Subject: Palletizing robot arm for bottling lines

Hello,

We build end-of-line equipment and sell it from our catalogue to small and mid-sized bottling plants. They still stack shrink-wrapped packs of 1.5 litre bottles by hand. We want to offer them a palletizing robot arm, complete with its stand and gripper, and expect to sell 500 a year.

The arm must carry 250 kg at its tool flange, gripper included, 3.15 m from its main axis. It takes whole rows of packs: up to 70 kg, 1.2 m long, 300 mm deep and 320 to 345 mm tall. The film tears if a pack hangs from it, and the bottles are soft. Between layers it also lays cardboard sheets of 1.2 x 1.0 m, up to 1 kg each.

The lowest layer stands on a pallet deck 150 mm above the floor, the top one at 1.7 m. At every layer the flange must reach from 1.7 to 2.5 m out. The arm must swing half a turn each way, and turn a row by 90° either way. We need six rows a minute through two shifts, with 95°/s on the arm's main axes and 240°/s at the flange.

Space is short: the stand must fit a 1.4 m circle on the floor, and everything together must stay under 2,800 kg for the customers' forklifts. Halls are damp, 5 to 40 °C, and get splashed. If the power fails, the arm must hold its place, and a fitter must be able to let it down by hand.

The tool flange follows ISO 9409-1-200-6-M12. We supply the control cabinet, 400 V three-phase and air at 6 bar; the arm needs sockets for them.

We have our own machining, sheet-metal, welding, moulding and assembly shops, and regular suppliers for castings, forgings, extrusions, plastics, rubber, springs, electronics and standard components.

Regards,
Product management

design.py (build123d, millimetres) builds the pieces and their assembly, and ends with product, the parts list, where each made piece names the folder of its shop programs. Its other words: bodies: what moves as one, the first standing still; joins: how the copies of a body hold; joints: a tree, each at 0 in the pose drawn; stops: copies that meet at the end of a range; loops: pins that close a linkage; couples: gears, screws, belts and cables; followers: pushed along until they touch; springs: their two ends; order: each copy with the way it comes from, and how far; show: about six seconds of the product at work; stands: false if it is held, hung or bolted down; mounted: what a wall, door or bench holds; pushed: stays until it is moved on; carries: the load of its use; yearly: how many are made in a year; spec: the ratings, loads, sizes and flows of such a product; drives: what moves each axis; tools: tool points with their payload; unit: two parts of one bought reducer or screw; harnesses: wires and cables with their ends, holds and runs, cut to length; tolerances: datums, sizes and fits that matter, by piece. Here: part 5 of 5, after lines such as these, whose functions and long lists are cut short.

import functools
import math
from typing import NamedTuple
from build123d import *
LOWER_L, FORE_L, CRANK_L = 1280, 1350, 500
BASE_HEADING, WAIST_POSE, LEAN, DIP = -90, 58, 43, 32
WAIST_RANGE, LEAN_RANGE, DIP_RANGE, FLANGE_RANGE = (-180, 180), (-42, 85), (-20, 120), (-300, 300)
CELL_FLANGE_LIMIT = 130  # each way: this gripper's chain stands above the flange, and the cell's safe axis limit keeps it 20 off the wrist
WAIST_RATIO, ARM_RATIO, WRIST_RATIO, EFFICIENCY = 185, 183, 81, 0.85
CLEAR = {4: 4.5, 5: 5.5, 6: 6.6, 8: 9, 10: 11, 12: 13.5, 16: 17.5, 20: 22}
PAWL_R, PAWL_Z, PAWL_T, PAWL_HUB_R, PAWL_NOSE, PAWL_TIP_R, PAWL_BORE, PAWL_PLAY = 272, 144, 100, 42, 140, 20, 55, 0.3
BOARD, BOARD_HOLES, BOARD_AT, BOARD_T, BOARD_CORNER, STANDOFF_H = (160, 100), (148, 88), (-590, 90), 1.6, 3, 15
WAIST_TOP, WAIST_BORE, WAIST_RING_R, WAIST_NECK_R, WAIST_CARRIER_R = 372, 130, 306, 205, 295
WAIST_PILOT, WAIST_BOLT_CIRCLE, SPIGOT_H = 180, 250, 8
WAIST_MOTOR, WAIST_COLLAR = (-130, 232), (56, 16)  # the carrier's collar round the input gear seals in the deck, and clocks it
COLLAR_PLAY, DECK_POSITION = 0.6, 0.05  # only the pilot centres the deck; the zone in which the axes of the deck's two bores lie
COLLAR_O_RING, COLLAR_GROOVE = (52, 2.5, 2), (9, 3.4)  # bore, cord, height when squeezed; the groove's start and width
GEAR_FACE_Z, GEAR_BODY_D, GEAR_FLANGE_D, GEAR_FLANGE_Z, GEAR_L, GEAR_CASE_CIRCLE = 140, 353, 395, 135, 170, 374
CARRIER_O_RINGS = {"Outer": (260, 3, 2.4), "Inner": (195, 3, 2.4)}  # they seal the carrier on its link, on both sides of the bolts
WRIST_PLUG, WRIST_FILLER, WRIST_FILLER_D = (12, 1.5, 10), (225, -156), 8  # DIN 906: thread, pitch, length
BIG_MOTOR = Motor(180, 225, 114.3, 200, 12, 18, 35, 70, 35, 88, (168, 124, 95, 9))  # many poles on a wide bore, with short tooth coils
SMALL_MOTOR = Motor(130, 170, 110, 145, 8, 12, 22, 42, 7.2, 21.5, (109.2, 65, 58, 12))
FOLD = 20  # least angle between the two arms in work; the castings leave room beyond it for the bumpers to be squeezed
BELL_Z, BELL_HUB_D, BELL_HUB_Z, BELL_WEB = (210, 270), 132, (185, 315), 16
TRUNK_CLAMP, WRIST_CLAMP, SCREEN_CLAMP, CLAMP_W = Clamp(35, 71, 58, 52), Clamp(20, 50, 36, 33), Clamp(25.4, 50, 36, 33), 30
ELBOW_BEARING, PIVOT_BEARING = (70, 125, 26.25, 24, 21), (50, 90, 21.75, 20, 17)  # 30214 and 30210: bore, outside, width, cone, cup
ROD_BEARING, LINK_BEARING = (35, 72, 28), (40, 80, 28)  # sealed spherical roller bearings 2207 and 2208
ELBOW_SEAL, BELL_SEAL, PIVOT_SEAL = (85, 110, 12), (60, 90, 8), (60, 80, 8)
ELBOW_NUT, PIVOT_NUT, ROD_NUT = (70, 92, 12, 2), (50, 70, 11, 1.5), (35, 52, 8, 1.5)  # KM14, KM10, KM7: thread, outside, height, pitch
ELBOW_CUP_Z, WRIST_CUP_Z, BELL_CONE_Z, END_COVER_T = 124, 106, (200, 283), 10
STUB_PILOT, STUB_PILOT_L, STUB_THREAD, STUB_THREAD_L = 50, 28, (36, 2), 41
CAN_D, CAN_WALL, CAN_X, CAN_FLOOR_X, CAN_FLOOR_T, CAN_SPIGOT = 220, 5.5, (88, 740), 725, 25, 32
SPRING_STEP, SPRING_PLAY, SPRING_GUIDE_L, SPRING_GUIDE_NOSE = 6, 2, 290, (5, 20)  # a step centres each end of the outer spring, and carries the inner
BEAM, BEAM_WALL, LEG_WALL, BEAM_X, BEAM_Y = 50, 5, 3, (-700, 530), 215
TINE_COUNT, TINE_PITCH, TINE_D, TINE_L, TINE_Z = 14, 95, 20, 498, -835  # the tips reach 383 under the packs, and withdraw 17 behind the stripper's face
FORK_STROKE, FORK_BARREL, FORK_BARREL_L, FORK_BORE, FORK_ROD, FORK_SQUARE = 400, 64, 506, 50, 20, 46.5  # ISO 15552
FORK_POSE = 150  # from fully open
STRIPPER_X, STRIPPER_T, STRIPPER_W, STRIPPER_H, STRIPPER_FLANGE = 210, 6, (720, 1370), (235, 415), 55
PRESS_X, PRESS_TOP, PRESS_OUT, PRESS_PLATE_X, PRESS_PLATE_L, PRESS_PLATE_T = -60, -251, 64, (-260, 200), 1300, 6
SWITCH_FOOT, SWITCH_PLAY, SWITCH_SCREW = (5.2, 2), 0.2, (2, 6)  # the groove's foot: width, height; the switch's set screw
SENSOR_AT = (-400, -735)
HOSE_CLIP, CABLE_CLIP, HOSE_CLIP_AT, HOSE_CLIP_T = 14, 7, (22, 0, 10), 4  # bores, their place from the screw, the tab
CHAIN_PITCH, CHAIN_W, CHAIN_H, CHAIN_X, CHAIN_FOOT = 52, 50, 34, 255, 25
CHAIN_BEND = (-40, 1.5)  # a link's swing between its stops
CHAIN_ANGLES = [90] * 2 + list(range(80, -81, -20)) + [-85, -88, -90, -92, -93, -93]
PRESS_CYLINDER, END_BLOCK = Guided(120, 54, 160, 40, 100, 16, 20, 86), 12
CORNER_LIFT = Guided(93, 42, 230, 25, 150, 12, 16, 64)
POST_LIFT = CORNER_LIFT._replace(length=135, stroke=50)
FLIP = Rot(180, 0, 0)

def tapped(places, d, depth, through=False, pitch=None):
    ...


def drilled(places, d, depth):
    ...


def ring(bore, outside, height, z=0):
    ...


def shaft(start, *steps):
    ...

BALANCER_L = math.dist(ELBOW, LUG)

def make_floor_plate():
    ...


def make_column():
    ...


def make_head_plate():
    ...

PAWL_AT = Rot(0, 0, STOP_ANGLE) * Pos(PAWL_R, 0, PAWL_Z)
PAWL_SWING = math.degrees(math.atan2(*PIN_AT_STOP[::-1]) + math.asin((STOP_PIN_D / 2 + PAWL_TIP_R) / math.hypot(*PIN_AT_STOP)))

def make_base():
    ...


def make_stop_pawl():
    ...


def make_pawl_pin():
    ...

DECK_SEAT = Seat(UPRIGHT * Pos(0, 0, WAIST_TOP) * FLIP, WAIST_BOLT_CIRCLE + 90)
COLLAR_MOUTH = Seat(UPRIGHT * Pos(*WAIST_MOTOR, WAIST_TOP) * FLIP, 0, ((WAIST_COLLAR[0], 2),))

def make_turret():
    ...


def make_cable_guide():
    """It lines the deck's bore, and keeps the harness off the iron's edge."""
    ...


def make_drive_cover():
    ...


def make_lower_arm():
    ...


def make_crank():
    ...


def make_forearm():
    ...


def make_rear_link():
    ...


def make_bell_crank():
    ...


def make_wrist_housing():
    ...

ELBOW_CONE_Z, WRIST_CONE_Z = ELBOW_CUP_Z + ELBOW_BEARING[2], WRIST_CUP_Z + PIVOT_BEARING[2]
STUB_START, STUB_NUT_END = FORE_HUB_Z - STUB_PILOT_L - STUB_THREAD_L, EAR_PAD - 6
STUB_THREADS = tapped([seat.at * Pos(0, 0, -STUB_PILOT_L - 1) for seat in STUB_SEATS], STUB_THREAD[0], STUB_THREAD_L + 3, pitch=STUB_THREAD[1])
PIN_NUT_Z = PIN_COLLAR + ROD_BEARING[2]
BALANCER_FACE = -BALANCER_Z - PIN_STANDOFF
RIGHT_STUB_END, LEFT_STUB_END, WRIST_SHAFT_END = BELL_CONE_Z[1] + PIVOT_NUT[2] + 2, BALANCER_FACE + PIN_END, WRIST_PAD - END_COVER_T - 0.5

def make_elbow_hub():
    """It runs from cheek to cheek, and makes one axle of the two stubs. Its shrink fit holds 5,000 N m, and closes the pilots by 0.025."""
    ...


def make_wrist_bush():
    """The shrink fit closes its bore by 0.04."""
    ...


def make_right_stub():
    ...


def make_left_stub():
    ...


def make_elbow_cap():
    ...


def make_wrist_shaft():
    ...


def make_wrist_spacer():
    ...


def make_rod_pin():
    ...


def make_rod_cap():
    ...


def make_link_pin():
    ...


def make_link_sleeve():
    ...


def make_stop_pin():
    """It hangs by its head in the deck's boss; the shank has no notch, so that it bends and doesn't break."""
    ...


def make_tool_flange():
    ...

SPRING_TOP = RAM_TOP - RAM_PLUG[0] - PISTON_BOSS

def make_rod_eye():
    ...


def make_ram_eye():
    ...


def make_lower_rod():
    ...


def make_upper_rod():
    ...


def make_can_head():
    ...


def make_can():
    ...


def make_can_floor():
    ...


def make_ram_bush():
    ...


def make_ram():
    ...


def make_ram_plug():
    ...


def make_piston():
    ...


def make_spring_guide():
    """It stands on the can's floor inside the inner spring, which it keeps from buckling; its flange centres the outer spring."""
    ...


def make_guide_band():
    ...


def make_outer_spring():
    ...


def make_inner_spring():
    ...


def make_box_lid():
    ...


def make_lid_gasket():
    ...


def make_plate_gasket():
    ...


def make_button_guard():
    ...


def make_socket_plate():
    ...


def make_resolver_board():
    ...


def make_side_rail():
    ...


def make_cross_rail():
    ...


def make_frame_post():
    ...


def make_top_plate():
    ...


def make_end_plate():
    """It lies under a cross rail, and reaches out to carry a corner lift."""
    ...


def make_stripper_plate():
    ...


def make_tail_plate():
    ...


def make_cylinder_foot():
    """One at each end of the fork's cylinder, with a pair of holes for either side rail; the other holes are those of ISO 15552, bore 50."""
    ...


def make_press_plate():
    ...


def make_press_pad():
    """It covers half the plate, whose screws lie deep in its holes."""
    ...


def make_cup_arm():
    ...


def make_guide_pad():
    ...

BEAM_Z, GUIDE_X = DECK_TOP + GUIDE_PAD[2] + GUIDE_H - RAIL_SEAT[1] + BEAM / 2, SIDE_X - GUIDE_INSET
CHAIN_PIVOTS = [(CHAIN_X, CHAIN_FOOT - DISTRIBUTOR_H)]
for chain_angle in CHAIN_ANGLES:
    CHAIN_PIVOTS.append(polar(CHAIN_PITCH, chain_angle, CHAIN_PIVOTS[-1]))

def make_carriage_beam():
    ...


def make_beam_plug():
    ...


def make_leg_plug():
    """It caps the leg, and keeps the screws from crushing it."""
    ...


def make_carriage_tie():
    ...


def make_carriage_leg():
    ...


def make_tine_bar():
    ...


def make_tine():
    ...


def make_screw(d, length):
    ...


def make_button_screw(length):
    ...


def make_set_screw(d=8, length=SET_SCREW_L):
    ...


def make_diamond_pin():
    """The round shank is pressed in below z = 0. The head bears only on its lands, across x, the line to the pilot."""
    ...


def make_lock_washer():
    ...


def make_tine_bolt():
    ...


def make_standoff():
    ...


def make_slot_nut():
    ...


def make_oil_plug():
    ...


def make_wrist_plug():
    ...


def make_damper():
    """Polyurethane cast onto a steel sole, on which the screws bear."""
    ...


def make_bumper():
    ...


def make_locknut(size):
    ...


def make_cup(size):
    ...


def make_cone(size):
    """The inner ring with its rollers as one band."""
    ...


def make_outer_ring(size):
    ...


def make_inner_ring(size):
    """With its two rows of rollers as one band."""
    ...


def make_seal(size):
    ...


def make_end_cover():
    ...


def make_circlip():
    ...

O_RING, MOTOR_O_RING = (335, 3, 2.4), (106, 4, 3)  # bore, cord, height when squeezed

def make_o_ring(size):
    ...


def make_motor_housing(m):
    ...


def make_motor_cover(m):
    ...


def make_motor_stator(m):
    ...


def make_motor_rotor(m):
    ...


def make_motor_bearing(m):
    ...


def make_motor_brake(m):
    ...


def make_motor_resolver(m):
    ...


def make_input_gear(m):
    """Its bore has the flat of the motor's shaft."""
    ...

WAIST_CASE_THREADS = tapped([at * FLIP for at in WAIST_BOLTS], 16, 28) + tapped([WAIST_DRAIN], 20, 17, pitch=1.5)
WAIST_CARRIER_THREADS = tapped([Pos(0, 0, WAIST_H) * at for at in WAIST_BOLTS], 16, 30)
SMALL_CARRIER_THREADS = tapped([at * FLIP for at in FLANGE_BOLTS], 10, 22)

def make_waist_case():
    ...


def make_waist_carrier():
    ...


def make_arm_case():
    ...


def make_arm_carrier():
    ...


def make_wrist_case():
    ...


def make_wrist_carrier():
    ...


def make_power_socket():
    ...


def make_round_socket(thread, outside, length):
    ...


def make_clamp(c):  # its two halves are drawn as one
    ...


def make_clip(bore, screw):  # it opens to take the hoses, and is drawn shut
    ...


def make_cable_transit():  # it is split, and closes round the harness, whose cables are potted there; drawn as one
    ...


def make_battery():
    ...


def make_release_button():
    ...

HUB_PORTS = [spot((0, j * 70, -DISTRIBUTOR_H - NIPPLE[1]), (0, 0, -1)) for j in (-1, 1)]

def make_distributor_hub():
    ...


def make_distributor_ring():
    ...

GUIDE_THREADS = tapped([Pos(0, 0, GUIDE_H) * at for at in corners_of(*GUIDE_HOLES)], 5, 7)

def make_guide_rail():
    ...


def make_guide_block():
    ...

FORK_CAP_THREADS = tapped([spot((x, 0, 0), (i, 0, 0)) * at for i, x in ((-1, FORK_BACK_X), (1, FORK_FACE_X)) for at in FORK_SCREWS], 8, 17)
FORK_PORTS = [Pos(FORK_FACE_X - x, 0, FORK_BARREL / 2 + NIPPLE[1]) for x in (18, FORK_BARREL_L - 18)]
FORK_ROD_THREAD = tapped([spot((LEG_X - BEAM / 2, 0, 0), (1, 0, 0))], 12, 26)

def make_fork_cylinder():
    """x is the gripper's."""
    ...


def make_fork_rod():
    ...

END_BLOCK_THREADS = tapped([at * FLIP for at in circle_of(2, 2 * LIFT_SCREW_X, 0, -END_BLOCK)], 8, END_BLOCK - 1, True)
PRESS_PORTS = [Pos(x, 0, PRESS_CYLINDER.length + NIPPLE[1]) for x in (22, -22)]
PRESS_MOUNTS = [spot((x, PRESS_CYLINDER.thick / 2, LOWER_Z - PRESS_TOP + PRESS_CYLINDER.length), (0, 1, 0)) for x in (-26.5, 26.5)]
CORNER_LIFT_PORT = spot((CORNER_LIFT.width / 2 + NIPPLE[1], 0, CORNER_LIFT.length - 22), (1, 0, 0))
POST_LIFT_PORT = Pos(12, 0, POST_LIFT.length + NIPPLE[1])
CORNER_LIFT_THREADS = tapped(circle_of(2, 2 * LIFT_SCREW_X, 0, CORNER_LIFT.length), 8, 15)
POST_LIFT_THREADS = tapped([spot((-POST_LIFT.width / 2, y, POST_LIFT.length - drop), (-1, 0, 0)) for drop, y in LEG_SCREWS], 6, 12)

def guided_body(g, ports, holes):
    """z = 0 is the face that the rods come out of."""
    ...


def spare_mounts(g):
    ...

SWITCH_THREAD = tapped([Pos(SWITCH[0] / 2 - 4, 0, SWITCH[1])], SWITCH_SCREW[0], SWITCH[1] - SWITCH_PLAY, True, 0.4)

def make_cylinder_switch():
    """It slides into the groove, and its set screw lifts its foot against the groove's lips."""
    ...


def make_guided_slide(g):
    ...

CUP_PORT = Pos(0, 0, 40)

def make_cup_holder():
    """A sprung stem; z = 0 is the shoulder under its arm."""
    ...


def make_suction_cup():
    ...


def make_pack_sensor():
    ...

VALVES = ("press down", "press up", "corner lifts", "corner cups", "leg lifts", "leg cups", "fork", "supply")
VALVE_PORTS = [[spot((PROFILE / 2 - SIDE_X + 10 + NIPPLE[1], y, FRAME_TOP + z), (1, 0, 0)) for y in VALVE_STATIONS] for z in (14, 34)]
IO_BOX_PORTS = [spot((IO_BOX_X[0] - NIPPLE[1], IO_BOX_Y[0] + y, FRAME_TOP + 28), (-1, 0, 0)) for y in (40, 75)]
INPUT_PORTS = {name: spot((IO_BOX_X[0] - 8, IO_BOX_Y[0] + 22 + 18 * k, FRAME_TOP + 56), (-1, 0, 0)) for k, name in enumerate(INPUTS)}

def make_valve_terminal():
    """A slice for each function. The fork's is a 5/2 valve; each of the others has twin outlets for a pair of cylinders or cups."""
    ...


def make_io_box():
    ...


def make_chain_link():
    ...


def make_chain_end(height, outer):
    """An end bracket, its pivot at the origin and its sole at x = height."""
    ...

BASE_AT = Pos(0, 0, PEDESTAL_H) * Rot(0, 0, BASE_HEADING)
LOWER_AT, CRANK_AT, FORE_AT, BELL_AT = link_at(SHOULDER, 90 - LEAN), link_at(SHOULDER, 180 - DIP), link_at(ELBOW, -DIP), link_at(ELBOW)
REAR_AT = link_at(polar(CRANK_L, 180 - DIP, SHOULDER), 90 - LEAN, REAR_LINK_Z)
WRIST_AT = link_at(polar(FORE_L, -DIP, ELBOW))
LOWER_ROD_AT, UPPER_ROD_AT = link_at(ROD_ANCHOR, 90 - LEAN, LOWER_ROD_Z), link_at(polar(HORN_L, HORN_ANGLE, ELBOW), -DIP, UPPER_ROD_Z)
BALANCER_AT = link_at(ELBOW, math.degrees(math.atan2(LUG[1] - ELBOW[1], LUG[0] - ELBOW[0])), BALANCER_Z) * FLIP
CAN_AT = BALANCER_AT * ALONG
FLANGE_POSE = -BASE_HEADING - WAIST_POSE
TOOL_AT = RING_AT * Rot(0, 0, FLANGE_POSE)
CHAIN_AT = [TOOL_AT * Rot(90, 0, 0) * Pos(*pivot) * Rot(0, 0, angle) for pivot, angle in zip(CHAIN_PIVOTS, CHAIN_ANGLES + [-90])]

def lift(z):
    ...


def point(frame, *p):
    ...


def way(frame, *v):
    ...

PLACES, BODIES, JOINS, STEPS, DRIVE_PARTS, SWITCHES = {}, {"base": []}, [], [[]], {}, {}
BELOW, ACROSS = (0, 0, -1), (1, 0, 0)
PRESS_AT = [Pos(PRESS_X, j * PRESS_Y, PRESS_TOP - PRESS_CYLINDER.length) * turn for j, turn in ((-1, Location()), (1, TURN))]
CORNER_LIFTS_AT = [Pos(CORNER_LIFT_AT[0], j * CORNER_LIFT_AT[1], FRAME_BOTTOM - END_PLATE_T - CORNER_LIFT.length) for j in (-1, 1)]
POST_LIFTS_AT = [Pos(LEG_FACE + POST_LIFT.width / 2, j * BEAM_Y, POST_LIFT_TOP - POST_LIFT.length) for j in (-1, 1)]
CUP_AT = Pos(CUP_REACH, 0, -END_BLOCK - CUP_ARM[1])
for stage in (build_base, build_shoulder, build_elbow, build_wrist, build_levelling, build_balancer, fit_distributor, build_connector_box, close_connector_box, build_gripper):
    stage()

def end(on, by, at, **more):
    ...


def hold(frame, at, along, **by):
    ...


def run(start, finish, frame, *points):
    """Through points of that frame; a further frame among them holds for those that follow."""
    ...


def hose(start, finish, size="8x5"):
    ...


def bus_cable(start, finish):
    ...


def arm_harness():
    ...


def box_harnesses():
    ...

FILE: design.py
def gripper_harnesses():
    def port(on, at, by="fitting"):
        return end(on, by, TOOL_AT * at)

    def valve(function, row, by="fitting"):
        return port("Valve terminal-1", VALVE_PORTS[row][VALVES.index(function)], by)

    def line(name, start, finish, *points, cable=hose):
        return {"name": name.capitalize(), "ends": {"from": start, name: finish}, "runs": [run("from", name, TOOL_AT, *points)], "cables": [cable("from", name)]}

    def clip(k, piece="Hose clip"):
        return hold(PLACES[piece][k - 1], HOSE_CLIP_AT, (0, 1, 0), by=f"{piece}-{k}")

    def sense(harness, signal, *runs, sensor=None, kind="3x0.14 PUR robot cable", d=2.9):
        """Adds a sensor's lead, from its input on the I/O box."""
        switch, at = sensor or SWITCHES[signal]
        harness["ends"].update({f"{signal} input": end("IO box-1", "M8 4", TOOL_AT * INPUT_PORTS[signal], keyed="numbered sleeves"), signal: end(switch, "lead", at)})
        harness["runs"] += runs
        harness["cables"].append({"kind": kind, "d": d, "from": f"{signal} input", "to": signal,
                                  "cores": [["TOOL24V", "1", "1", "brown", 0.1], ["TOOL0V", "3", "3", "blue", 0.1], [signal, "4", "2", "black", 0.01]]})
        return harness

    def switch_lead(name, signal, *points):
        return sense({"name": name, "ends": {}, "runs": [], "cables": []}, signal, run(f"{signal} input", signal, TOOL_AT, *points))

    def corner(k, side, row, first, *points):
        at, post = CORNER_LIFTS_AT[k - 1], f"post {k}"
        return {"name": f"Corner cup {k}", "holds": {post: clip(k)}, "cables": [hose("air", "lift"), hose("vacuum", "cup")],
                "ends": {"air": valve("corner lifts", row), "vacuum": valve("corner cups", row), "lift": port(f"Corner lift-{k}", at * CORNER_LIFT_PORT),
                         "cup": port(f"Cup holder-{k}", at * CUP_AT * CUP_PORT)},
                "runs": [run("air", first, TOOL_AT, *points), run("vacuum", first, TOOL_AT, *points), run(post, "lift", TOOL_AT, (350, side * 390, -270), (400, side * 440, -390)),
                         run(post, "cup", TOOL_AT, (440, side * 360, -240), (490, side * 400, -360), (390, side * 440, -520)),
                         run(post, f"LIFT{k}_UP", TOOL_AT, (300, side * 355, -290), (305, side * 335, -400), (290, side * 380, -470))]}

    lines = [line("tool air", port("Distributor hub-1", HUB_PORTS[0]), valve("supply", 1), (0, -100, -140), (-10, -200, -120), (-70, -210, -35)),
             line("tool bus", port("Distributor hub-1", HUB_PORTS[1], "M12 5"), port("IO box-1", IO_BOX_PORTS[1], "M12 5"), (-10, 120, -180), (-30, 240, -150), (10, 275, -50), cable=bus_cable),
             line("valve bus", port("IO box-1", IO_BOX_PORTS[0], "M12 5"), valve("supply", 0, "M12 5"), (35, 225, -85), (40, 0, -175), (-30, -190, -150), (-80, -210, -62), cable=bus_cable),
             line("fork in", valve("fork", 1), port("Fork cylinder-1", lift(BEAM_Z) * FORK_PORTS[0]), (0, -228, -70), (130, -130, -125), (186, -30, -155)),
             line("fork out", valve("fork", 0), port("Fork cylinder-1", lift(BEAM_Z) * FORK_PORTS[1]), (-110, -222, -70), (-112, -120, -135), (-190, -30, -150), (-258, 0, -175)),
             switch_lead("Fork out switch", "FORK_OUT", (70, 215, -50), (100, 150, -180), (158, 75, -270)),
             switch_lead("Fork in switch", "FORK_IN", (50, 235, -40), (-60, 150, -170), (-180, 75, -250), (-232, 62, -278)),
             switch_lead("Press switch", "PRESS_UP", (50, 335, -40), (-50, 275, -180), (-75, 270, -270))]
    ways = [(("press down", 1), (-110, -370, -20), (-50, -435, -90), (-38, -380, -165)), (("press up", 1), (-110, -325, -65)),
            (("press down", 0), (-70, -300, -85), (-80, 0, -130), (-82, 290, -150)), (("press up", 0), (-60, -280, -85), (-60, 0, -150), (-40, 290, -170))]
    for k, (station, *points) in enumerate(ways):
        lines.append(line(f"press {k + 1}", valve(*station), port(f"Press cylinder-{k // 2 + 1}", PRESS_AT[k // 2] * PRESS_PORTS[k % 2]), *points))
    near, far = corner(1, -1, 1, "post 1", (30, -300, -90), (130, -340, -215)), corner(2, 1, 0, "across", (-20, -280, -90), (150, -130, -150))
    far["holds"]["across"], near["holds"]["halfway"] = clip(4), clip(1, "Cable clip")
    sense(far, "LIFT2_UP", run("across", "post 2", TOOL_AT, (160, 240, -170), (150, 325, -215)), run("LIFT2_UP input", "post 2", TOOL_AT, (65, 330, -50), (120, 340, -210)))
    sense(near, "LIFT1_UP", run("LIFT1_UP input", "halfway", TOOL_AT, (65, 290, -55), (150, 100, -130)), run("halfway", "post 1", TOOL_AT, (180, -280, -180), (180, -340, -220)))
    sense(near, "PACK", run("PACK input", "halfway", TOOL_AT, (65, 275, -55), (150, 100, -130)), run("post 1", "PACK", TOOL_AT, (310, -345, -300), (300, -345, -480), (260, -395, -630)),
          sensor=("Pack sensor-1", TOOL_AT * Pos(STRIPPER_X + 25, SENSOR_AT[0], SENSOR_AT[1] + 22)), kind="3x0.25 cable", d=4.2)
    holds, middle = {"mid post": clip(3), "carriage": clip(1, "Carriage clip")}, (CHAIN_PITCH / 2, -CHAIN_H / 5, 0)
    for name, k in (("first link", 1), ("last link", len(CHAIN_ANGLES))):
        holds[name] = hold(CHAIN_AT[k - 1], middle, (1 if k == 1 else -1, 0, 0), tie=f"Chain link-{k}")
    cups = {"name": "Fork cups", "ends": {}, "holds": holds, "cables": [],
            "runs": [run("mid post", "first link", TOOL_AT, (315, -45, -140), (295, -3, -55)), run("last link", "carriage", TOOL_AT, (582, 0, -243)),
                     run("first link", "last link", *(p for at in CHAIN_AT[1:-2] for p in (at, middle)))]}
    for k, (side, at) in enumerate(zip((-1, 1), POST_LIFTS_AT), 3):
        for name, function, finish, points in ((f"lift {k}", "leg lifts", port(f"Leg lift-{k - 2}", at * POST_LIFT_PORT), [(615, side * 100, -440)]),
                                               (f"cup {k}", "leg cups", port(f"Cup holder-{k}", at * CUP_AT * CUP_PORT), [(640, side * 60, -420), (730, side * 220, -550)])):
            cups["ends"].update({f"{name} valve": valve(function, k - 3), name: finish})
            cups["runs"] += [run(f"{name} valve", "mid post", TOOL_AT, (0, -250, -75), (130, -110, -170)), run("carriage", name, TOOL_AT, *points)]
            cups["cables"].append(hose(f"{name} valve", name, "6x4"))
        sense(cups, f"LIFT{k}_UP", run(f"LIFT{k}_UP input", "mid post", TOOL_AT, (65, 250, -55), (100, 60, -140), (160, -70, -195)),
              run("carriage", f"LIFT{k}_UP", TOOL_AT, (600, side * 50, -460), (630, side * 140, -655)))
    return [*lines, near, far, cups]


HARNESSES = [arm_harness(), *box_harnesses(), *gripper_harnesses()]


def copies(piece, shape):
    return [at * shape for at in PLACES[piece]]


if __name__ == "__main__":
    assembly = Compound(children=[
        *copies("Floor plate", make_floor_plate()),  # Floor plate
        *copies("Column", make_column()),  # Column
        *copies("Head plate", make_head_plate()),  # Head plate
        *copies("Base", make_base()),  # Base
        *copies("Turret", make_turret()),  # Turret
        *copies("Drive cover", make_drive_cover()),  # Drive cover
        *copies("Lower arm", make_lower_arm()),  # Lower arm
        *copies("Crank", make_crank()),  # Crank
        *copies("Forearm", make_forearm()),  # Forearm
        *copies("Rear link", make_rear_link()),  # Rear link
        *copies("Bell crank", make_bell_crank()),  # Bell crank
        *copies("Wrist housing", make_wrist_housing()),  # Wrist housing
        *copies("Stop pin", make_stop_pin()),  # Stop pin
        *copies("Stop pawl", make_stop_pawl()),  # Stop pawl
        *copies("Pawl pin", make_pawl_pin()),  # Pawl pin
        *copies("Cable guide", make_cable_guide()),  # Cable guide
        *copies("Elbow hub", make_elbow_hub()),  # Elbow hub
        *copies("Wrist bush", make_wrist_bush()),  # Wrist bush
        *copies("Right stub", make_right_stub()),  # Right stub
        *copies("Left stub", make_left_stub()),  # Left stub
        *copies("Elbow cap", make_elbow_cap()),  # Elbow cap
        *copies("Wrist shaft", make_wrist_shaft()),  # Wrist shaft
        *copies("Wrist spacer", make_wrist_spacer()),  # Wrist spacer
        *copies("Rod pin", make_rod_pin()),  # Rod pin
        *copies("Rod cap", make_rod_cap()),  # Rod cap
        *copies("Link pin", make_link_pin()),  # Link pin
        *copies("Link sleeve", make_link_sleeve()),  # Link sleeve
        *copies("Tool flange", make_tool_flange()),  # Tool flange
        *copies("Rod eye", make_rod_eye()),  # Rod eye
        *copies("Lower rod", make_lower_rod()),  # Lower rod
        *copies("Upper rod", make_upper_rod()),  # Upper rod
        *copies("Can", make_can()),  # Can
        *copies("Can floor", make_can_floor()),  # Can floor
        *copies("Can head", make_can_head()),  # Can head
        *copies("Ram bush", make_ram_bush()),  # Ram bush
        *copies("Ram", make_ram()),  # Ram
        *copies("Ram plug", make_ram_plug()),  # Ram plug
        *copies("Ram eye", make_ram_eye()),  # Ram eye
        *copies("Piston", make_piston()),  # Piston
        *copies("Spring guide", make_spring_guide()),  # Spring guide
        *copies("Outer spring", make_outer_spring()),  # Outer spring
        *copies("Inner spring", make_inner_spring()),  # Inner spring
        *copies("Box lid", make_box_lid()),  # Box lid
        *copies("Socket plate", make_socket_plate()),  # Socket plate
        *copies("Lid gasket", make_lid_gasket()),  # Lid gasket
        *copies("Plate gasket", make_plate_gasket()),  # Plate gasket
        *copies("Button guard", make_button_guard()),  # Button guard
        *copies("Resolver board", make_resolver_board()),  # Resolver board
        *copies("Side rail", make_side_rail()),  # Side rail
        *copies("Cross rail", make_cross_rail()),  # Cross rail
        *copies("Frame post", make_frame_post()),  # Frame post
        *copies("Top plate", make_top_plate()),  # Top plate
        *copies("End plate", make_end_plate()),  # End plate
        *copies("Stripper plate", make_stripper_plate()),  # Stripper plate
        *copies("Press plate", make_press_plate()),  # Press plate
        *copies("Press pad", make_press_pad()),  # Press pad
        *copies("Cup arm", make_cup_arm()),  # Cup arm
        *copies("Guide pad", make_guide_pad()),  # Guide pad
        *copies("Carriage beam", make_carriage_beam()),  # Carriage beam
        *copies("Beam plug", make_beam_plug()),  # Beam plug
        *copies("Leg plug", make_leg_plug()),  # Leg plug
        *copies("Carriage tie", make_carriage_tie()),  # Carriage tie
        *copies("Carriage leg", make_carriage_leg()),  # Carriage leg
        *copies("Tine bar", make_tine_bar()),  # Tine bar
        *copies("Tine", make_tine()),  # Tine
        *copies("Tail plate", make_tail_plate()),  # Tail plate
        *copies("Cylinder foot", make_cylinder_foot()),  # Cylinder foot
        *copies("Main motor housing", make_motor_housing(BIG_MOTOR)),  # Main motor housing
        *copies("Main motor cover", make_motor_cover(BIG_MOTOR)),  # Main motor cover
        *copies("Main motor stator", make_motor_stator(BIG_MOTOR)),  # Main motor stator
        *copies("Main motor rotor", make_motor_rotor(BIG_MOTOR)),  # Main motor rotor
        *copies("Main motor brake", make_motor_brake(BIG_MOTOR)),  # Main motor brake
        *copies("Main motor resolver", make_motor_resolver(BIG_MOTOR)),  # Main motor resolver
        *copies("Main motor bearing", make_motor_bearing(BIG_MOTOR)),  # Main motor bearing
        *copies("Wrist motor housing", make_motor_housing(SMALL_MOTOR)),  # Wrist motor housing
        *copies("Wrist motor cover", make_motor_cover(SMALL_MOTOR)),  # Wrist motor cover
        *copies("Wrist motor stator", make_motor_stator(SMALL_MOTOR)),  # Wrist motor stator
        *copies("Wrist motor rotor", make_motor_rotor(SMALL_MOTOR)),  # Wrist motor rotor
        *copies("Wrist motor brake", make_motor_brake(SMALL_MOTOR)),  # Wrist motor brake
        *copies("Wrist motor resolver", make_motor_resolver(SMALL_MOTOR)),  # Wrist motor resolver
        *copies("Wrist motor bearing", make_motor_bearing(SMALL_MOTOR)),  # Wrist motor bearing
        *copies("Waist reducer case", make_waist_case()),  # Waist reducer case
        *copies("Waist reducer carrier", make_waist_carrier()),  # Waist reducer carrier
        *copies("Waist input gear", make_input_gear(BIG_MOTOR)),  # Waist input gear
        *copies("Arm reducer case", make_arm_case()),  # Arm reducer case
        *copies("Arm reducer carrier", make_arm_carrier()),  # Arm reducer carrier
        *copies("Arm input gear", make_input_gear(BIG_MOTOR)),  # Arm input gear
        *copies("Wrist reducer case", make_wrist_case()),  # Wrist reducer case
        *copies("Wrist reducer carrier", make_wrist_carrier()),  # Wrist reducer carrier
        *copies("Wrist input gear", make_input_gear(SMALL_MOTOR)),  # Wrist input gear
        *copies("Elbow bearing cup", make_cup(ELBOW_BEARING)),  # Elbow bearing cup
        *copies("Elbow bearing cone", make_cone(ELBOW_BEARING)),  # Elbow bearing cone
        *copies("Pivot bearing cup", make_cup(PIVOT_BEARING)),  # Pivot bearing cup
        *copies("Pivot bearing cone", make_cone(PIVOT_BEARING)),  # Pivot bearing cone
        *copies("Rod bearing outer ring", make_outer_ring(ROD_BEARING)),  # Rod bearing outer ring
        *copies("Rod bearing inner ring", make_inner_ring(ROD_BEARING)),  # Rod bearing inner ring
        *copies("Link bearing outer ring", make_outer_ring(LINK_BEARING)),  # Link bearing outer ring
        *copies("Link bearing inner ring", make_inner_ring(LINK_BEARING)),  # Link bearing inner ring
        *copies("Elbow seal", make_seal(ELBOW_SEAL)),  # Elbow seal
        *copies("Bell crank seal", make_seal(BELL_SEAL)),  # Bell crank seal
        *copies("Pivot seal", make_seal(PIVOT_SEAL)),  # Pivot seal
        *copies("End cover", make_end_cover()),  # End cover
        *copies("Locknut KM14", make_locknut(ELBOW_NUT)),  # Locknut KM14
        *copies("Locknut KM10", make_locknut(PIVOT_NUT)),  # Locknut KM10
        *copies("Locknut KM7", make_locknut(ROD_NUT)),  # Locknut KM7
        *copies("Circlip", make_circlip()),  # Circlip
        *copies("Trunk clamp", make_clamp(TRUNK_CLAMP)),  # Trunk clamp
        *copies("Wrist clamp", make_clamp(WRIST_CLAMP)),  # Wrist clamp
        *copies("Screen clamp", make_clamp(SCREEN_CLAMP)),  # Screen clamp
        *copies("Outer carrier O-ring", make_o_ring(CARRIER_O_RINGS["Outer"])),  # Outer carrier O-ring
        *copies("Inner carrier O-ring", make_o_ring(CARRIER_O_RINGS["Inner"])),  # Inner carrier O-ring
        *copies("Wrist plug", make_wrist_plug()),  # Wrist plug
        *copies("Cover O-ring", make_o_ring(O_RING)),  # Cover O-ring
        *copies("Oil plug", make_oil_plug()),  # Oil plug
        *copies("Damper", make_damper()),  # Damper
        *copies("Bumper", make_bumper()),  # Bumper
        *copies("Collar O-ring", make_o_ring(COLLAR_O_RING)),  # Collar O-ring
        *copies("Cable transit", make_cable_transit()),  # Cable transit
        *copies("Battery", make_battery()),  # Battery
        *copies("Base bolt", make_screw(24, 140)),  # Base bolt
        *copies("Standoff", make_standoff()),  # Standoff
        *copies("Slot nut", make_slot_nut()),  # Slot nut
        *copies("Power socket", make_power_socket()),  # Power socket
        *copies("Signal socket", make_round_socket(20, 23, 26)),  # Signal socket
        *copies("Bus socket", make_round_socket(16, 12, 18)),  # Bus socket
        *copies("Air inlet", make_round_socket(16, 16, 20)),  # Air inlet
        *copies("Release button", make_release_button()),  # Release button
        *copies("Distributor hub", make_distributor_hub()),  # Distributor hub
        *copies("Distributor ring", make_distributor_ring()),  # Distributor ring
        *copies("Guide rail", make_guide_rail()),  # Guide rail
        *copies("Guide block", make_guide_block()),  # Guide block
        *copies("Fork cylinder", make_fork_cylinder()),  # Fork cylinder
        *copies("Fork rod", make_fork_rod()),  # Fork rod
        *copies("Press cylinder", guided_body(PRESS_CYLINDER, PRESS_PORTS, drilled(PRESS_MOUNTS, CLEAR[8], PRESS_CYLINDER.thick))),  # Press cylinder
        *copies("Press slide", make_guided_slide(PRESS_CYLINDER)),  # Press slide
        *copies("Corner lift", guided_body(CORNER_LIFT, [CORNER_LIFT_PORT], CORNER_LIFT_THREADS + spare_mounts(CORNER_LIFT))),  # Corner lift
        *copies("Corner lift slide", make_guided_slide(CORNER_LIFT)),  # Corner lift slide
        *copies("Leg lift", guided_body(POST_LIFT, [POST_LIFT_PORT], POST_LIFT_THREADS + spare_mounts(POST_LIFT))),  # Leg lift
        *copies("Leg lift slide", make_guided_slide(POST_LIFT)),  # Leg lift slide
        *copies("Cup holder", make_cup_holder()),  # Cup holder
        *copies("Suction cup", make_suction_cup()),  # Suction cup
        *copies("Pack sensor", make_pack_sensor()),  # Pack sensor
        *copies("Fork switch", make_cylinder_switch()),  # Fork switch
        *copies("Press switch", make_cylinder_switch()),  # Press switch
        *copies("Corner lift switch", make_cylinder_switch()),  # Corner lift switch

        *copies("Leg lift switch", make_cylinder_switch()),  # Leg lift switch
        *copies("Valve terminal", make_valve_terminal()),  # Valve terminal
        *copies("IO box", make_io_box()),  # IO box
        *copies("Chain link", make_chain_link()),  # Chain link
        *copies("Chain fixed end", make_chain_end(CHAIN_FOOT, False)),  # Chain fixed end
        *copies("Chain moving end", make_chain_end(CHAIN_PIVOTS[-1][1] - BEAM_Z - BEAM / 2, True)),  # Chain moving end
        *copies("Hose clip", make_clip(HOSE_CLIP, 8)),  # Hose clip
        *copies("Carriage clip", make_clip(HOSE_CLIP, 5)),  # Carriage clip
        *copies("Cable clip", make_clip(CABLE_CLIP, 8)),  # Cable clip
        *copies("Motor O-ring", make_o_ring(MOTOR_O_RING)),  # Motor O-ring
        *copies("Guide band", make_guide_band()),  # Guide band
        *copies("Earth lock washer", make_lock_washer()),  # Earth lock washer
        *copies("Base dowel", shaft(0, (20, 60))),  # Base dowel
        *copies("Diamond pin", make_diamond_pin()),  # Diamond pin
        *copies("Base washer", ring(25, 44, 4)),  # Base washer
        *copies("Can screw", make_button_screw(20)),  # Can screw
        *copies("Press plate screw", make_button_screw(16)),  # Press plate screw
        *copies("Set screw", make_set_screw()),  # Set screw
        *copies("Switch screw", make_set_screw(*SWITCH_SCREW)),  # Switch screw
        *copies("Tine bolt", make_tine_bolt()),  # Tine bolt
        *copies("Screw M4x8", make_screw(4, 8)),  # Screw M4x8
        *copies("Screw M4x10", make_screw(4, 10)),  # Screw M4x10
        *copies("Screw M5x10", make_screw(5, 10)),  # Screw M5x10
        *copies("Screw M5x16", make_screw(5, 16)),  # Screw M5x16
        *copies("Screw M5x20", make_screw(5, 20)),  # Screw M5x20
        *copies("Screw M6x12", make_screw(6, 12)),  # Screw M6x12
        *copies("Screw M6x16", make_screw(6, 16)),  # Screw M6x16
        *copies("Screw M6x20", make_screw(6, 20)),  # Screw M6x20
        *copies("Screw M6x50", make_screw(6, 50)),  # Screw M6x50
        *copies("Screw M6x70", make_screw(6, 70)),  # Screw M6x70
        *copies("Screw M6x80", make_screw(6, 80)),  # Screw M6x80
        *copies("Screw M8x16", make_screw(8, 16)),  # Screw M8x16
        *copies("Screw M8x20", make_screw(8, 20)),  # Screw M8x20
        *copies("Screw M8x25", make_screw(8, 25)),  # Screw M8x25
        *copies("Screw M8x70", make_screw(8, 70)),  # Screw M8x70
        *copies("Screw M8x100", make_screw(8, 100)),  # Screw M8x100
        *copies("Screw M10x25", make_screw(10, 25)),  # Screw M10x25
        *copies("Screw M12x25", make_screw(12, 25)),  # Screw M12x25
        *copies("Screw M12x35", make_screw(12, 35)),  # Screw M12x35
        *copies("Screw M12x40", make_screw(12, 40)),  # Screw M12x40
        *copies("Screw M12x60", make_screw(12, 60)),  # Screw M12x60
        *copies("Screw M12x75", make_screw(12, 75)),  # Screw M12x75
        *copies("Screw M12x80", make_screw(12, 80)),  # Screw M12x80
        *copies("Screw M16x60", make_screw(16, 60)),  # Screw M16x60
        *copies("Screw M16x80", make_screw(16, 80)),  # Screw M16x80
        *copies("Screw M16x160", make_screw(16, 160)),  # Screw M16x160
        *copies("Screw M20x65", make_screw(20, 65)),  # Screw M20x65
    ])


# ================================================================ product
IRON, CAST_STEEL, S235, S355, C45, ALLOY = "ductile iron", "cast steel", "mild steel S235", "structural steel S355", "steel C45", "alloy steel 42CrMo4"
ALUMINIUM, EXTRUDED, SHEET_ALLOY, STAINLESS, ACETAL = "aluminium 6061-T6", "aluminium 6063-T6", "aluminium 5052-H32", "stainless steel 304", "acetal (POM)"
EPDM, SPONGE = "rubber EPDM", "foam"
WHITE, BRIGHT, ANODISED, BRUSHED, BLACK, RUBBER = "#eeede4 paint", "ground steel", "anodised aluminium", "stainless steel", "black plastic", "black rubber"


def thread(hole):
    return {"male": False, "d": hole.d, "pitch": hole.pitch, "from": point(hole.at), "to": point(hole.at, 0, 0, -hole.depth)}


def stud(d, pitch, start, end):
    return {"male": True, "d": d, "pitch": pitch, "from": [0, 0, start], "to": [0, 0, end]}


def made(piece, material, finish, *threads):
    return {piece: {"folder": piece.lower().replace(" ", "_"), "material": material, "finish": finish, **({"threads": list(threads)} if threads else {})}}


def part(piece, finish, grams, holes=(), male=None, **more):
    """A part of a bought unit, with its tapped holes and its stud (diameter, pitch, length)."""
    threads = [thread(hole) for hole in holes] + ([stud(*male[:2], 0, -male[2])] if male else [])
    return piece, {"finish": finish, "grams": grams, **({"threads": threads} if threads else {}), **more}


def bought(unit, *parts):
    return {piece: {"bought": unit, **entry} for piece, entry in parts}


def nut_thread(size):
    return tapped([lift(size[2])], size[0], size[2], pitch=size[3])


def hinge(name, on, moves, at, limits=None, pose=0, **more):
    return {"name": name, "type": "hinge", "on": on, "moves": moves, "at": point(at), "axis": way(at), **({"range": [v - pose for v in limits]} if limits else {}), **more}


def slide(name, on, moves, at, direction, limits):
    return {"name": name, "type": "slide", "on": on, "moves": moves, "at": point(at), "axis": way(at, *direction), "range": list(limits)}


def loop(first, second, at):
    return {"between": [first, second], "at": point(at), "axis": way(at)}


def servo(axis, ratio, speed, most=math.inf):
    m = DRIVE_PARTS[axis]["motor"]
    rated, peak = min(m.rated * ratio * EFFICIENCY, most), min(m.peak * ratio * EFFICIENCY, 2.5 * most)
    return {"joint": axis, "by": DRIVE_PARTS[axis]["by"], "rated": int(rated), "peak": int(peak), "speed": speed, "brake": True}


def air(joint, body, rod, newtons, speed):
    return {"joint": joint, "by": [body, rod], "rated": newtons, "peak": newtons, "speed": speed}


STUB_STUDS = [stud(*STUB_THREAD, STUB_START, STUB_START + STUB_THREAD_L - 5), stud(*ELBOW_NUT[::3], STUB_NUT_END, ELBOW_CONE_Z)]
PIECES = {
    **made("Floor plate", S235, WHITE),
    **made("Column", S235, WHITE),
    **made("Head plate", S235, WHITE),
    **made("Base", IRON, WHITE),
    **made("Turret", IRON, WHITE),
    **made("Drive cover", IRON, WHITE),
    **made("Lower arm", IRON, WHITE),
    **made("Crank", IRON, WHITE),
    **made("Forearm", IRON, WHITE),
    **made("Rear link", IRON, WHITE),
    **made("Bell crank", IRON, WHITE),
    **made("Wrist housing", IRON, WHITE),
    **made("Stop pin", ALLOY, WHITE),
    **made("Stop pawl", S355, WHITE),
    **made("Pawl pin", ALLOY, WHITE),
    **made("Cable guide", ACETAL, "white plastic"),
    **made("Elbow hub", ALLOY, WHITE, *map(thread, STUB_THREADS)),
    **made("Wrist bush", C45, WHITE),
    **made("Right stub", ALLOY, BRIGHT, *STUB_STUDS, stud(*PIVOT_NUT[::3], RIGHT_STUB_END, BELL_CONE_Z[1])),
    **made("Left stub", ALLOY, BRIGHT, *STUB_STUDS, stud(*ROD_NUT[::3], LEFT_STUB_END, BALANCER_FACE + PIN_NUT_Z)),
    **made("Elbow cap", C45, WHITE),
    **made("Wrist shaft", ALLOY, BRIGHT),
    **made("Wrist spacer", ALLOY, BRIGHT),
    **made("Rod pin", ALLOY, BRIGHT),
    **made("Rod cap", ALUMINIUM, WHITE),
    **made("Link pin", ALLOY, WHITE),
    **made("Link sleeve", ALLOY, WHITE),
    **made("Tool flange", C45, "blackened steel"),
    **made("Rod eye", CAST_STEEL, WHITE),
    **made("Lower rod", S355, WHITE),
    **made("Upper rod", S355, WHITE),
    **made("Can", S355, WHITE),
    **made("Can floor", S355, WHITE),
    **made("Can head", IRON, WHITE),
    **made("Ram bush", ACETAL, "white plastic"),
    **made("Ram", S355, WHITE),
    **made("Ram plug", S355, WHITE),
    **made("Ram eye", CAST_STEEL, WHITE),
    **made("Piston", C45, BRIGHT),
    **made("Spring guide", ACETAL, "white plastic"),
    **made("Outer spring", "spring steel", "blackened steel"),
    **made("Inner spring", "spring steel", "blackened steel"),
    **made("Box lid", S235, "#8d8478 paint"),
    **made("Socket plate", S235, WHITE),
    **made("Lid gasket", EPDM, RUBBER),
    **made("Plate gasket", EPDM, RUBBER),
    **made("Button guard", S355, WHITE),
    **made("Resolver board", "FR4", "green plastic"),
    **made("Side rail", EXTRUDED, ANODISED),
    **made("Cross rail", EXTRUDED, ANODISED),
    **made("Frame post", EXTRUDED, ANODISED),
    **made("Top plate", ALUMINIUM, ANODISED),
    **made("End plate", ALUMINIUM, ANODISED),
    **made("Stripper plate", SHEET_ALLOY, ANODISED),
    **made("Press plate", ALUMINIUM, "#202224 paint"),
    **made("Press pad", SPONGE, RUBBER),
    **made("Cup arm", ALUMINIUM, ANODISED),
    **made("Guide pad", ALUMINIUM, ANODISED),
    **made("Carriage beam", STAINLESS, BRUSHED),
    **made("Beam plug", STAINLESS, BRUSHED),
    **made("Leg plug", STAINLESS, BRUSHED),
    **made("Carriage tie", STAINLESS, BRUSHED),
    **made("Carriage leg", STAINLESS, BRUSHED),
    **made("Tine bar", STAINLESS, BRUSHED),
    **made("Tine", STAINLESS, BRUSHED),
    **made("Tail plate", STAINLESS, BRUSHED),
    **made("Cylinder foot", S235, "zinc steel"),
    **bought("AC servomotor 400 V 5.5 kW, 35 N m, 15 A, up to 3000 rpm, 180 flange, with shaft seal, 24 V spring brake, thermistor and resolver",
             part("Main motor housing", WHITE, 5200), part("Main motor cover", WHITE, 1100), part("Main motor stator", "copper", 10500),
             part("Main motor rotor", BRIGHT, 7200), part("Main motor brake", "blackened steel", 3200), part("Main motor resolver", BLACK, 200),
             part("Main motor bearing", BRIGHT, 290)),
    **bought("AC servomotor 400 V 1.5 kW, 7.2 N m, 4 A, up to 3500 rpm, 130 flange, with shaft seal, 24 V spring brake, thermistor and resolver",
             part("Wrist motor housing", WHITE, 1900), part("Wrist motor cover", WHITE, 500), part("Wrist motor stator", "copper", 3400),
             part("Wrist motor rotor", BRIGHT, 2200), part("Wrist motor brake", "blackened steel", 1100), part("Wrist motor resolver", BLACK, 200),
             part("Wrist motor bearing", BRIGHT, 100)),
    **bought("hollow cycloidal reducer 185:1, 4900 N m, with offset input stage, main bearings and seals",
             part("Waist reducer case", WHITE, 86000, WAIST_CASE_THREADS), part("Waist reducer carrier", BRIGHT, 112000, WAIST_CARRIER_THREADS), part("Waist input gear", BRIGHT, 750)),
    **bought("cycloidal reducer 183:1, 7000 N m, 395 flange, through-bolted carrier, with main bearings and seal",
             part("Arm reducer case", WHITE, 42000), part("Arm reducer carrier", BRIGHT, 59000), part("Arm input gear", BRIGHT, 750)),
    **bought("cycloidal reducer 81:1, 600 N m, 196 flange, with main bearings and double-lip seal",
             part("Wrist reducer case", WHITE, 4400), part("Wrist reducer carrier", BRIGHT, 4500, SMALL_CARRIER_THREADS), part("Wrist input gear", BRIGHT, 200)),
    **bought("taper roller bearing 30214, 70 x 125 x 26.25",
             part("Elbow bearing cup", BRIGHT, 430), part("Elbow bearing cone", BRIGHT, 830)),
    **bought("taper roller bearing 30210, 50 x 90 x 21.75",
             part("Pivot bearing cup", BRIGHT, 178), part("Pivot bearing cone", BRIGHT, 362)),
    **bought("sealed spherical roller bearing BS2-2207-2RS, 35 x 72 x 28",
             part("Rod bearing outer ring", BRIGHT, 230), part("Rod bearing inner ring", BRIGHT, 290)),
    **bought("sealed spherical roller bearing BS2-2208-2RS, 40 x 80 x 28",
             part("Link bearing outer ring", BRIGHT, 250), part("Link bearing inner ring", BRIGHT, 320)),
    **bought("rotary shaft seal 85 x 110 x 12, type A, nbr", part("Elbow seal", RUBBER, 60, material="rubber NBR")),
    **bought("rotary shaft seal 60 x 90 x 8, type A, nbr", part("Bell crank seal", RUBBER, 40, material="rubber NBR")),
    **bought("rotary shaft seal 60 x 80 x 8, type A, nbr", part("Pivot seal", RUBBER, 28, material="rubber NBR")),
    **bought("sealing end cover VK 90 x 10", part("End cover", WHITE, 60, material="rubber NBR")),
    **bought("self-locking slotted bearing locknut KM14, M70x2", part("Locknut KM14", BRIGHT, 240, nut_thread(ELBOW_NUT))),
    **bought("self-locking slotted bearing locknut KM10, M50x1.5", part("Locknut KM10", BRIGHT, 140, nut_thread(PIVOT_NUT))),
    **bought("self-locking slotted bearing locknut KM7, M35x1.5", part("Locknut KM7", BRIGHT, 60, nut_thread(ROD_NUT))),
    **bought("bore circlip DIN 472 80 x 2.5, groove 83.5 x 2.65", part("Circlip", "blackened steel", 24, material="spring steel")),
    **bought("block clamp DIN 3015 for 35 mm, polypropylene", part("Trunk clamp", BLACK, 60)),
    **bought("block clamp DIN 3015 for 20 mm, polypropylene", part("Wrist clamp", BLACK, 30)),
    **bought("block clamp DIN 3015 for 25.4 mm, aluminium", part("Screen clamp", "aluminium", 95)),
    **bought("O-ring 260 x 3, NBR", part("Outer carrier O-ring", RUBBER, 7, material="rubber NBR")),
    **bought("O-ring 195 x 3, NBR", part("Inner carrier O-ring", RUBBER, 5, material="rubber NBR")),
    **bought("taper screw plug DIN906 M12x1.5, steel, hexagon socket 6", part("Wrist plug", "zinc steel", 7, male=WRIST_PLUG)),
    **bought("O-ring 335 x 3, NBR", part("Cover O-ring", RUBBER, 9, material="rubber NBR")),
    **bought("screw plug DIN908 M20x1.5, steel, with captive seal", part("Oil plug", "blackened steel", 42, male=(20, 1.5, 14))),
    **bought("polyurethane stop damper 70 x 68 x 50, 95 Shore A, on a steel sole", part("Damper", "dark grey plastic", 520)),
    **bought("polyurethane bumper 54 x 54 x 25, 95 Shore A, on a steel sole, hole 9", part("Bumper", "dark grey plastic", 190)),
    **bought("O-ring 52 x 2.5, NBR", part("Collar O-ring", RUBBER, 1, material="rubber NBR")),
    **bought("split cable transit grommet for a 50 hole and a 35 bundle, EPDM, IP67 when potted", part("Cable transit", RUBBER, 30, material=EPDM)),
    **bought("lithium thionyl chloride battery pack 7.2 V 17 Ah, not rechargeable, in a flanged case, with protection fuse and leads", part("Battery", BLACK, 240)),
    **bought("socket cap screw M24x140, class 8.8", part("Base bolt", "blackened steel", 640, male=(24, 3, 140))),
    **bought("male-female hexagon standoff M4 x 15 + 8, 7 across flats, brass", part("Standoff", "brass", 5, tapped([lift(STANDOFF_H)], 4, 8), male=(4, 0.7, 8))),
    **bought("T-slot nut for profile, slot 10, M8, steel", part("Slot nut", "zinc steel", 18, tapped([lift(1.8)], 8, 9.3))),
    **bought("heavy-duty bulkhead socket size 16B, 16 poles, 500 V 35 A", part("Power socket", "grey paint", 260)),
    **bought("M23 panel socket, 12 poles, thread M20x1.5", part("Signal socket", "nickel", 60, male=(20, 1.5, 20))),
    **bought("M12 panel feed-through, 5 poles, thread M16x1", part("Bus socket", "nickel", 30, male=(16, 1, 20))),
    **bought("bulkhead push-in fitting for 10 mm hose, thread M16x1", part("Air inlet", "brass", 35, male=(16, 1, 20))),
    **bought("panel push button 16 mm, momentary, 36 V 2 A", part("Release button", "nickel", 15, male=(16, 1, 20))),
    **bought("rotary distributor ISO 9409-1-200, one air way 10 bar, slip ring 5 x 4 A",
             part("Distributor hub", "blackened steel", 3900), part("Distributor ring", "dark grey paint", 2300)),
    **bought("profile rail 20, 1210 long, with two standard carriages, 17.8 kN each",
             part("Guide rail", "blackened steel", 2700), part("Guide block", BRIGHT, 300, GUIDE_THREADS)),
    **bought("ISO air cylinder 50 x 400, cushioned, long rod with inside thread, 1178 N at 6 bar, with magnetic switches 24 V",
             part("Fork cylinder", ANODISED, 2370, FORK_CAP_THREADS), part("Fork rod", "chrome", 1280, FORK_ROD_THREAD), part("Fork switch", BLACK, 2, SWITCH_THREAD)),
    **bought("guided air cylinder 40 x 100, 754 N at 6 bar, with magnetic switch 24 V",
             part("Press cylinder", ANODISED, 2100), part("Press slide", "chrome", 1400, END_BLOCK_THREADS), part("Press switch", BLACK, 2, SWITCH_THREAD)),
    **bought("guided air cylinder 25 x 150, spring return, 240 N at 6 bar, with magnetic switch 24 V",
             part("Corner lift", ANODISED, 1900, CORNER_LIFT_THREADS), part("Corner lift slide", "chrome", 800, END_BLOCK_THREADS), part("Corner lift switch", BLACK, 2, SWITCH_THREAD)),
    **bought("guided air cylinder 25 x 50, spring return, 240 N at 6 bar, with magnetic switch 24 V",
             part("Leg lift", ANODISED, 1150, POST_LIFT_THREADS), part("Leg lift slide", "chrome", 600, END_BLOCK_THREADS), part("Leg lift switch", BLACK, 2, SWITCH_THREAD)),
    **bought("vacuum bellows cup 32 mm on a sprung stem, thread M16x1",
             part("Cup holder", "nickel", 130, male=(16, 1, -22)), part("Suction cup", RUBBER, 8)),
    **bought("photoelectric sensor 24 V, diffuse, nose M18x1", part("Pack sensor", "#d8c020 plastic", 60, male=(18, 1, STRIPPER_T))),
    **bought("valve terminal 24 V 8 W, 5 bar: a 5/2 and four 3/2 solenoid valves with check valves and throttles, two switched vacuum ejectors, pressure switches",
             part("Valve terminal", "dark grey paint", 1100)),
    **bought("fieldbus I/O box 24 V 2 A, IP65, 8 outputs and 8 inputs", part("IO box", "white plastic", 1000)),
    **bought("energy chain 28 x 37, pitch 52, radius 75, 17 links with a locking and a pivoting end bracket",
             part("Chain link", BLACK, 32), part("Chain fixed end", BLACK, 28), part("Chain moving end", BLACK, 28)),
    **bought("screw-on hose clip 14 mm, nylon, hole 9", part("Hose clip", BLACK, 4)),
    **bought("screw-on hose clip 14 mm, nylon, hole 5.5", part("Carriage clip", BLACK, 4)),
    **bought("screw-on cable clip 7 mm, nylon, hole 9", part("Cable clip", BLACK, 5)),
    **bought("O-ring 106 x 4, NBR", part("Motor O-ring", RUBBER, 5, material="rubber NBR")),
    **bought("piston guide strip 9.7 x 2.5, filled PTFE, off the roll", part("Guide band", "brown plastic", 35, material="PTFE", flexible=True)),
    **bought("serrated lock washer DIN 6798 A 6.4, spring steel", part("Earth lock washer", "zinc steel", 0.4)),
    **bought("diamond dowel pin 12 x 30, hardened and ground steel, round press-fit shank r6, relieved head", part("Diamond pin", BRIGHT, 21)),
    "Base dowel": {"bought": "ISO2338 20x60"},
    "Base washer": {"bought": "ISO7089 M24"},
    "Can screw": {"bought": "ISO7380 M8x20"},
    "Press plate screw": {"bought": "ISO7380 M8x16"},
    "Set screw": {"bought": "ISO4026 M8x16"},
    "Switch screw": {"bought": "ISO4026 M2x6"},
    "Tine bolt": {"bought": "ISO4017 M8x20"},
    **{piece: {"bought": piece.replace("Screw", "ISO4762")} for piece in PLACES if piece.startswith("Screw M")}}
for painted in ("Screw M12x35", "Screw M12x75", "Screw M6x16", "Can screw"):  # their heads are painted with the arm
    PIECES[painted]["finish"] = WHITE
RATIOS = {"waist": WAIST_RATIO, "shoulder": ARM_RATIO, "forearm": -ARM_RATIO, "flange": WRIST_RATIO}
CHAIN_BODIES = ["gripper", *(f"chain link {k + 1}" for k in range(len(CHAIN_ANGLES)))]
FLANGE_LOAD_KG, FORK_LOAD_N = 250, 2400  # the tines carry the packs and the press
INFEED_TURN = min(90, CELL_FLANGE_LIMIT - FLANGE_POSE)
ARM_KG, PEDESTAL_KG, GRIPPER_KG = 1650, 660, 150  # the pedestal's and the gripper's masses are estimates

product = {
    "name": "Four-axis palletizing robot with fork gripper",
    "yearly": 500,
    "pieces": PIECES,
    "bodies": BODIES,
    "joins": JOINS,
    "joints": [
        hinge("waist", "base", "turret", BASE_AT * lift(WAIST_TOP - 40), WAIST_RANGE, WAIST_POSE),
        hinge("stop pawl", "base", "stop pawl", BASE_AT * PAWL_AT * lift(PAWL_T / 2), (-PAWL_SWING, PAWL_SWING)),
        # each of these two has its whole range only while the other keeps the elbow within its own
        hinge("shoulder", "turret", "lower arm", LOWER_AT * FLIP * lift(GEAR_FACE_Z + 60), LEAN_RANGE, LEAN, after={"forearm": sum(LEAN_RANGE) / 2 - DIP}),
        hinge("forearm", "turret", "crank", CRANK_AT * lift(GEAR_FACE_Z + 60) * FLIP, DIP_RANGE, DIP, after={"shoulder": sum(DIP_RANGE) / 2 - LEAN}),
        hinge("elbow", "lower arm", "forearm", FORE_AT, (FOLD, 180 - FOLD), 90 + LEAN - DIP),
        hinge("rear link", "crank", "rear link", REAR_AT),
        hinge("bell crank", "forearm", "bell crank", BELL_AT * lift(sum(BELL_Z) / 2)),
        hinge("lower rod", "turret", "lower rod", LOWER_ROD_AT),
        hinge("upper rod", "bell crank", "upper rod", UPPER_ROD_AT),
        hinge("wrist pivot", "forearm", "wrist", WRIST_AT),
        hinge("balancer", "forearm", "balancer", BALANCER_AT),
        slide("ram", "balancer", "ram", CAN_AT * lift(CAN_FLOOR_X), (0, 0, 1), (-55, 180)),
        # the robot's own range; with this gripper the cell uses less of it
        hinge("flange", "wrist", "gripper", TOOL_AT * lift(50), FLANGE_RANGE, FLANGE_POSE),
        *(hinge(axis + " rotor", drive["body"], axis + " rotor", drive["at"]) for axis, drive in DRIVE_PARTS.items()),
        slide("fork", "gripper", "fork", TOOL_AT * lift(BEAM_Z), (-1, 0, 0), (-FORK_POSE, FORK_STROKE - FORK_POSE)),
        slide("press", "gripper", "press plate", TOOL_AT * PRESS_AT[0], BELOW, (-PRESS_OUT, PRESS_CYLINDER.stroke - PRESS_OUT)),
        *(slide(f"cup {k}", "gripper", f"cup {k}", TOOL_AT * at, BELOW, (0, CORNER_LIFT.stroke)) for k, at in enumerate(CORNER_LIFTS_AT, 1)),
        *(slide(f"cup {k}", "fork", f"cup {k}", TOOL_AT * at, BELOW, (0, POST_LIFT.stroke)) for k, at in enumerate(POST_LIFTS_AT, 3)),
        # the chain bends one way only, and leans out on its pivoting end bracket as the fork closes; the stops inside its links aren't drawn
        *(hinge(link, before, link, at, CHAIN_BEND, angle - last, limp=True)
          for before, link, at, last, angle in zip(CHAIN_BODIES, CHAIN_BODIES[1:], CHAIN_AT, [90, *CHAIN_ANGLES], CHAIN_ANGLES))],
    "loops": [loop("rear link", "forearm", REAR_AT * Pos(LOWER_L, 0)), loop("lower rod", "bell crank", LOWER_ROD_AT * Pos(LOWER_L, 0)),
              loop("upper rod", "wrist", UPPER_ROD_AT * Pos(FORE_L, 0)), loop("ram", "turret", BALANCER_AT * Pos(BALANCER_L, 0)),
              loop(CHAIN_BODIES[-1], "fork", CHAIN_AT[-1])],
    "followers": [{"joint": "stop pawl", "between": ["Stop pawl-1", "Stop pin-1"], "pushed": True}],
    "stops": [{"joint": "stop pawl", "at": side * PAWL_SWING, "between": ["Stop pawl-1", f"Damper-{k}"]} for k, side in enumerate((-1, 1), 1)],
    "couples": [{"follows": axis + " rotor", "drive": axis, "ratio": ratio, "between": DRIVE_PARTS[axis]["between"], "unit": True} for axis, ratio in RATIOS.items()],
    "springs": [{"copy": spring, "from": ["ram", point(CAN_AT, 0, 0, SPRING_TOP + seat)], "to": ["balancer", point(CAN_AT, 0, 0, CAN_FLOOR_X - seat)]}
                for spring, seat in (("Outer spring-1", 0), ("Inner spring-1", SPRING_STEP))],
    # at worst, rated load and weight ask 4,000 N m of the shoulder, with the balancer's help, and 4,900 N m of the forearm's drive
    # the motors give their rated torque without end up to about half the top speed; faster moves are short-time duty, which the thermistors watch
    "drives": [servo("waist", WAIST_RATIO, 95, 4900), servo("shoulder", ARM_RATIO, 95), servo("forearm", ARM_RATIO, 95), servo("flange", WRIST_RATIO, 240),
               air("fork", "Fork cylinder-1", "Fork rod-1", 990, 500), air("press", "Press cylinder-1", "Press slide-1", 1260, 300),
               *(air(f"cup {k}", f"Corner lift-{k}", f"Corner lift slide-{k}", 240, 300) for k in (1, 2)),
               *(air(f"cup {k + 2}", f"Leg lift-{k}", f"Leg lift slide-{k}", 240, 300) for k in (1, 2))],
    "tools": [{"on": "Top plate-1", "at": point(TOOL_AT, 0, 0, TINE_Z), "payload_kg": FLANGE_LOAD_KG - GRIPPER_KG}],  # the gripper is part of the rated load
    "harnesses": HARNESSES,
    "order": STEPS[0],
    "show": [{"move": {"fork": -FORK_POSE}, "seconds": 0.4},
             {"move": {"press": -PRESS_OUT, "shoulder": -22, "forearm": -14}, "seconds": 0.8},  # off the stack
             {"move": {"waist": -INFEED_TURN, "flange": INFEED_TURN, "shoulder": -12, "forearm": 22}, "seconds": 1.5},  # to the infeed
             {"move": {"fork": FORK_STROKE - FORK_POSE}, "seconds": 1},
             {"move": {"press": 25}, "seconds": 0.4},
             {"move": {"shoulder": -35, "forearm": -22}, "seconds": 0.8},
             {"move": {"waist": 0, "flange": 0, "shoulder": -6, "forearm": -8}, "seconds": 1.5},  # back over the pallet
             {"move": {"shoulder": 0, "forearm": 0}, "seconds": 0.5},
             {"move": {"fork": 0, "press": 0}, "seconds": 0.6},  # the stripper plate holds the packs back
             {"move": {"cup 1": CORNER_LIFT.stroke, "cup 2": CORNER_LIFT.stroke, "cup 3": POST_LIFT.stroke, "cup 4": POST_LIFT.stroke}, "seconds": 0.6},  # ready for a slip sheet
             {"move": {"cup 1": 0, "cup 2": 0, "cup 3": 0, "cup 4": 0}, "seconds": 0.6}],
    "carries": [{"on": [f"Tine-{k + 1}" for k in range(TINE_COUNT)], "newtons": FORK_LOAD_N}],
    "stands": False,
    "mounted": ["Floor plate-1"],
    "tolerances": {"Turret": {"features": [{"at": point(seat.at, 0, 0, -3), "d": d, "size": "H7", "position": DECK_POSITION}  # both are bored in one set-up
                                           for seat, d in ((DECK_SEAT, WAIST_PILOT), (COLLAR_MOUTH, WAIST_COLLAR[0]))]}},
    "spec": {"grams": 1000 * (ARM_KG + PEDESTAL_KG + GRIPPER_KG), "mates": [["Tool flange-1", "PCD 200"]]},
}
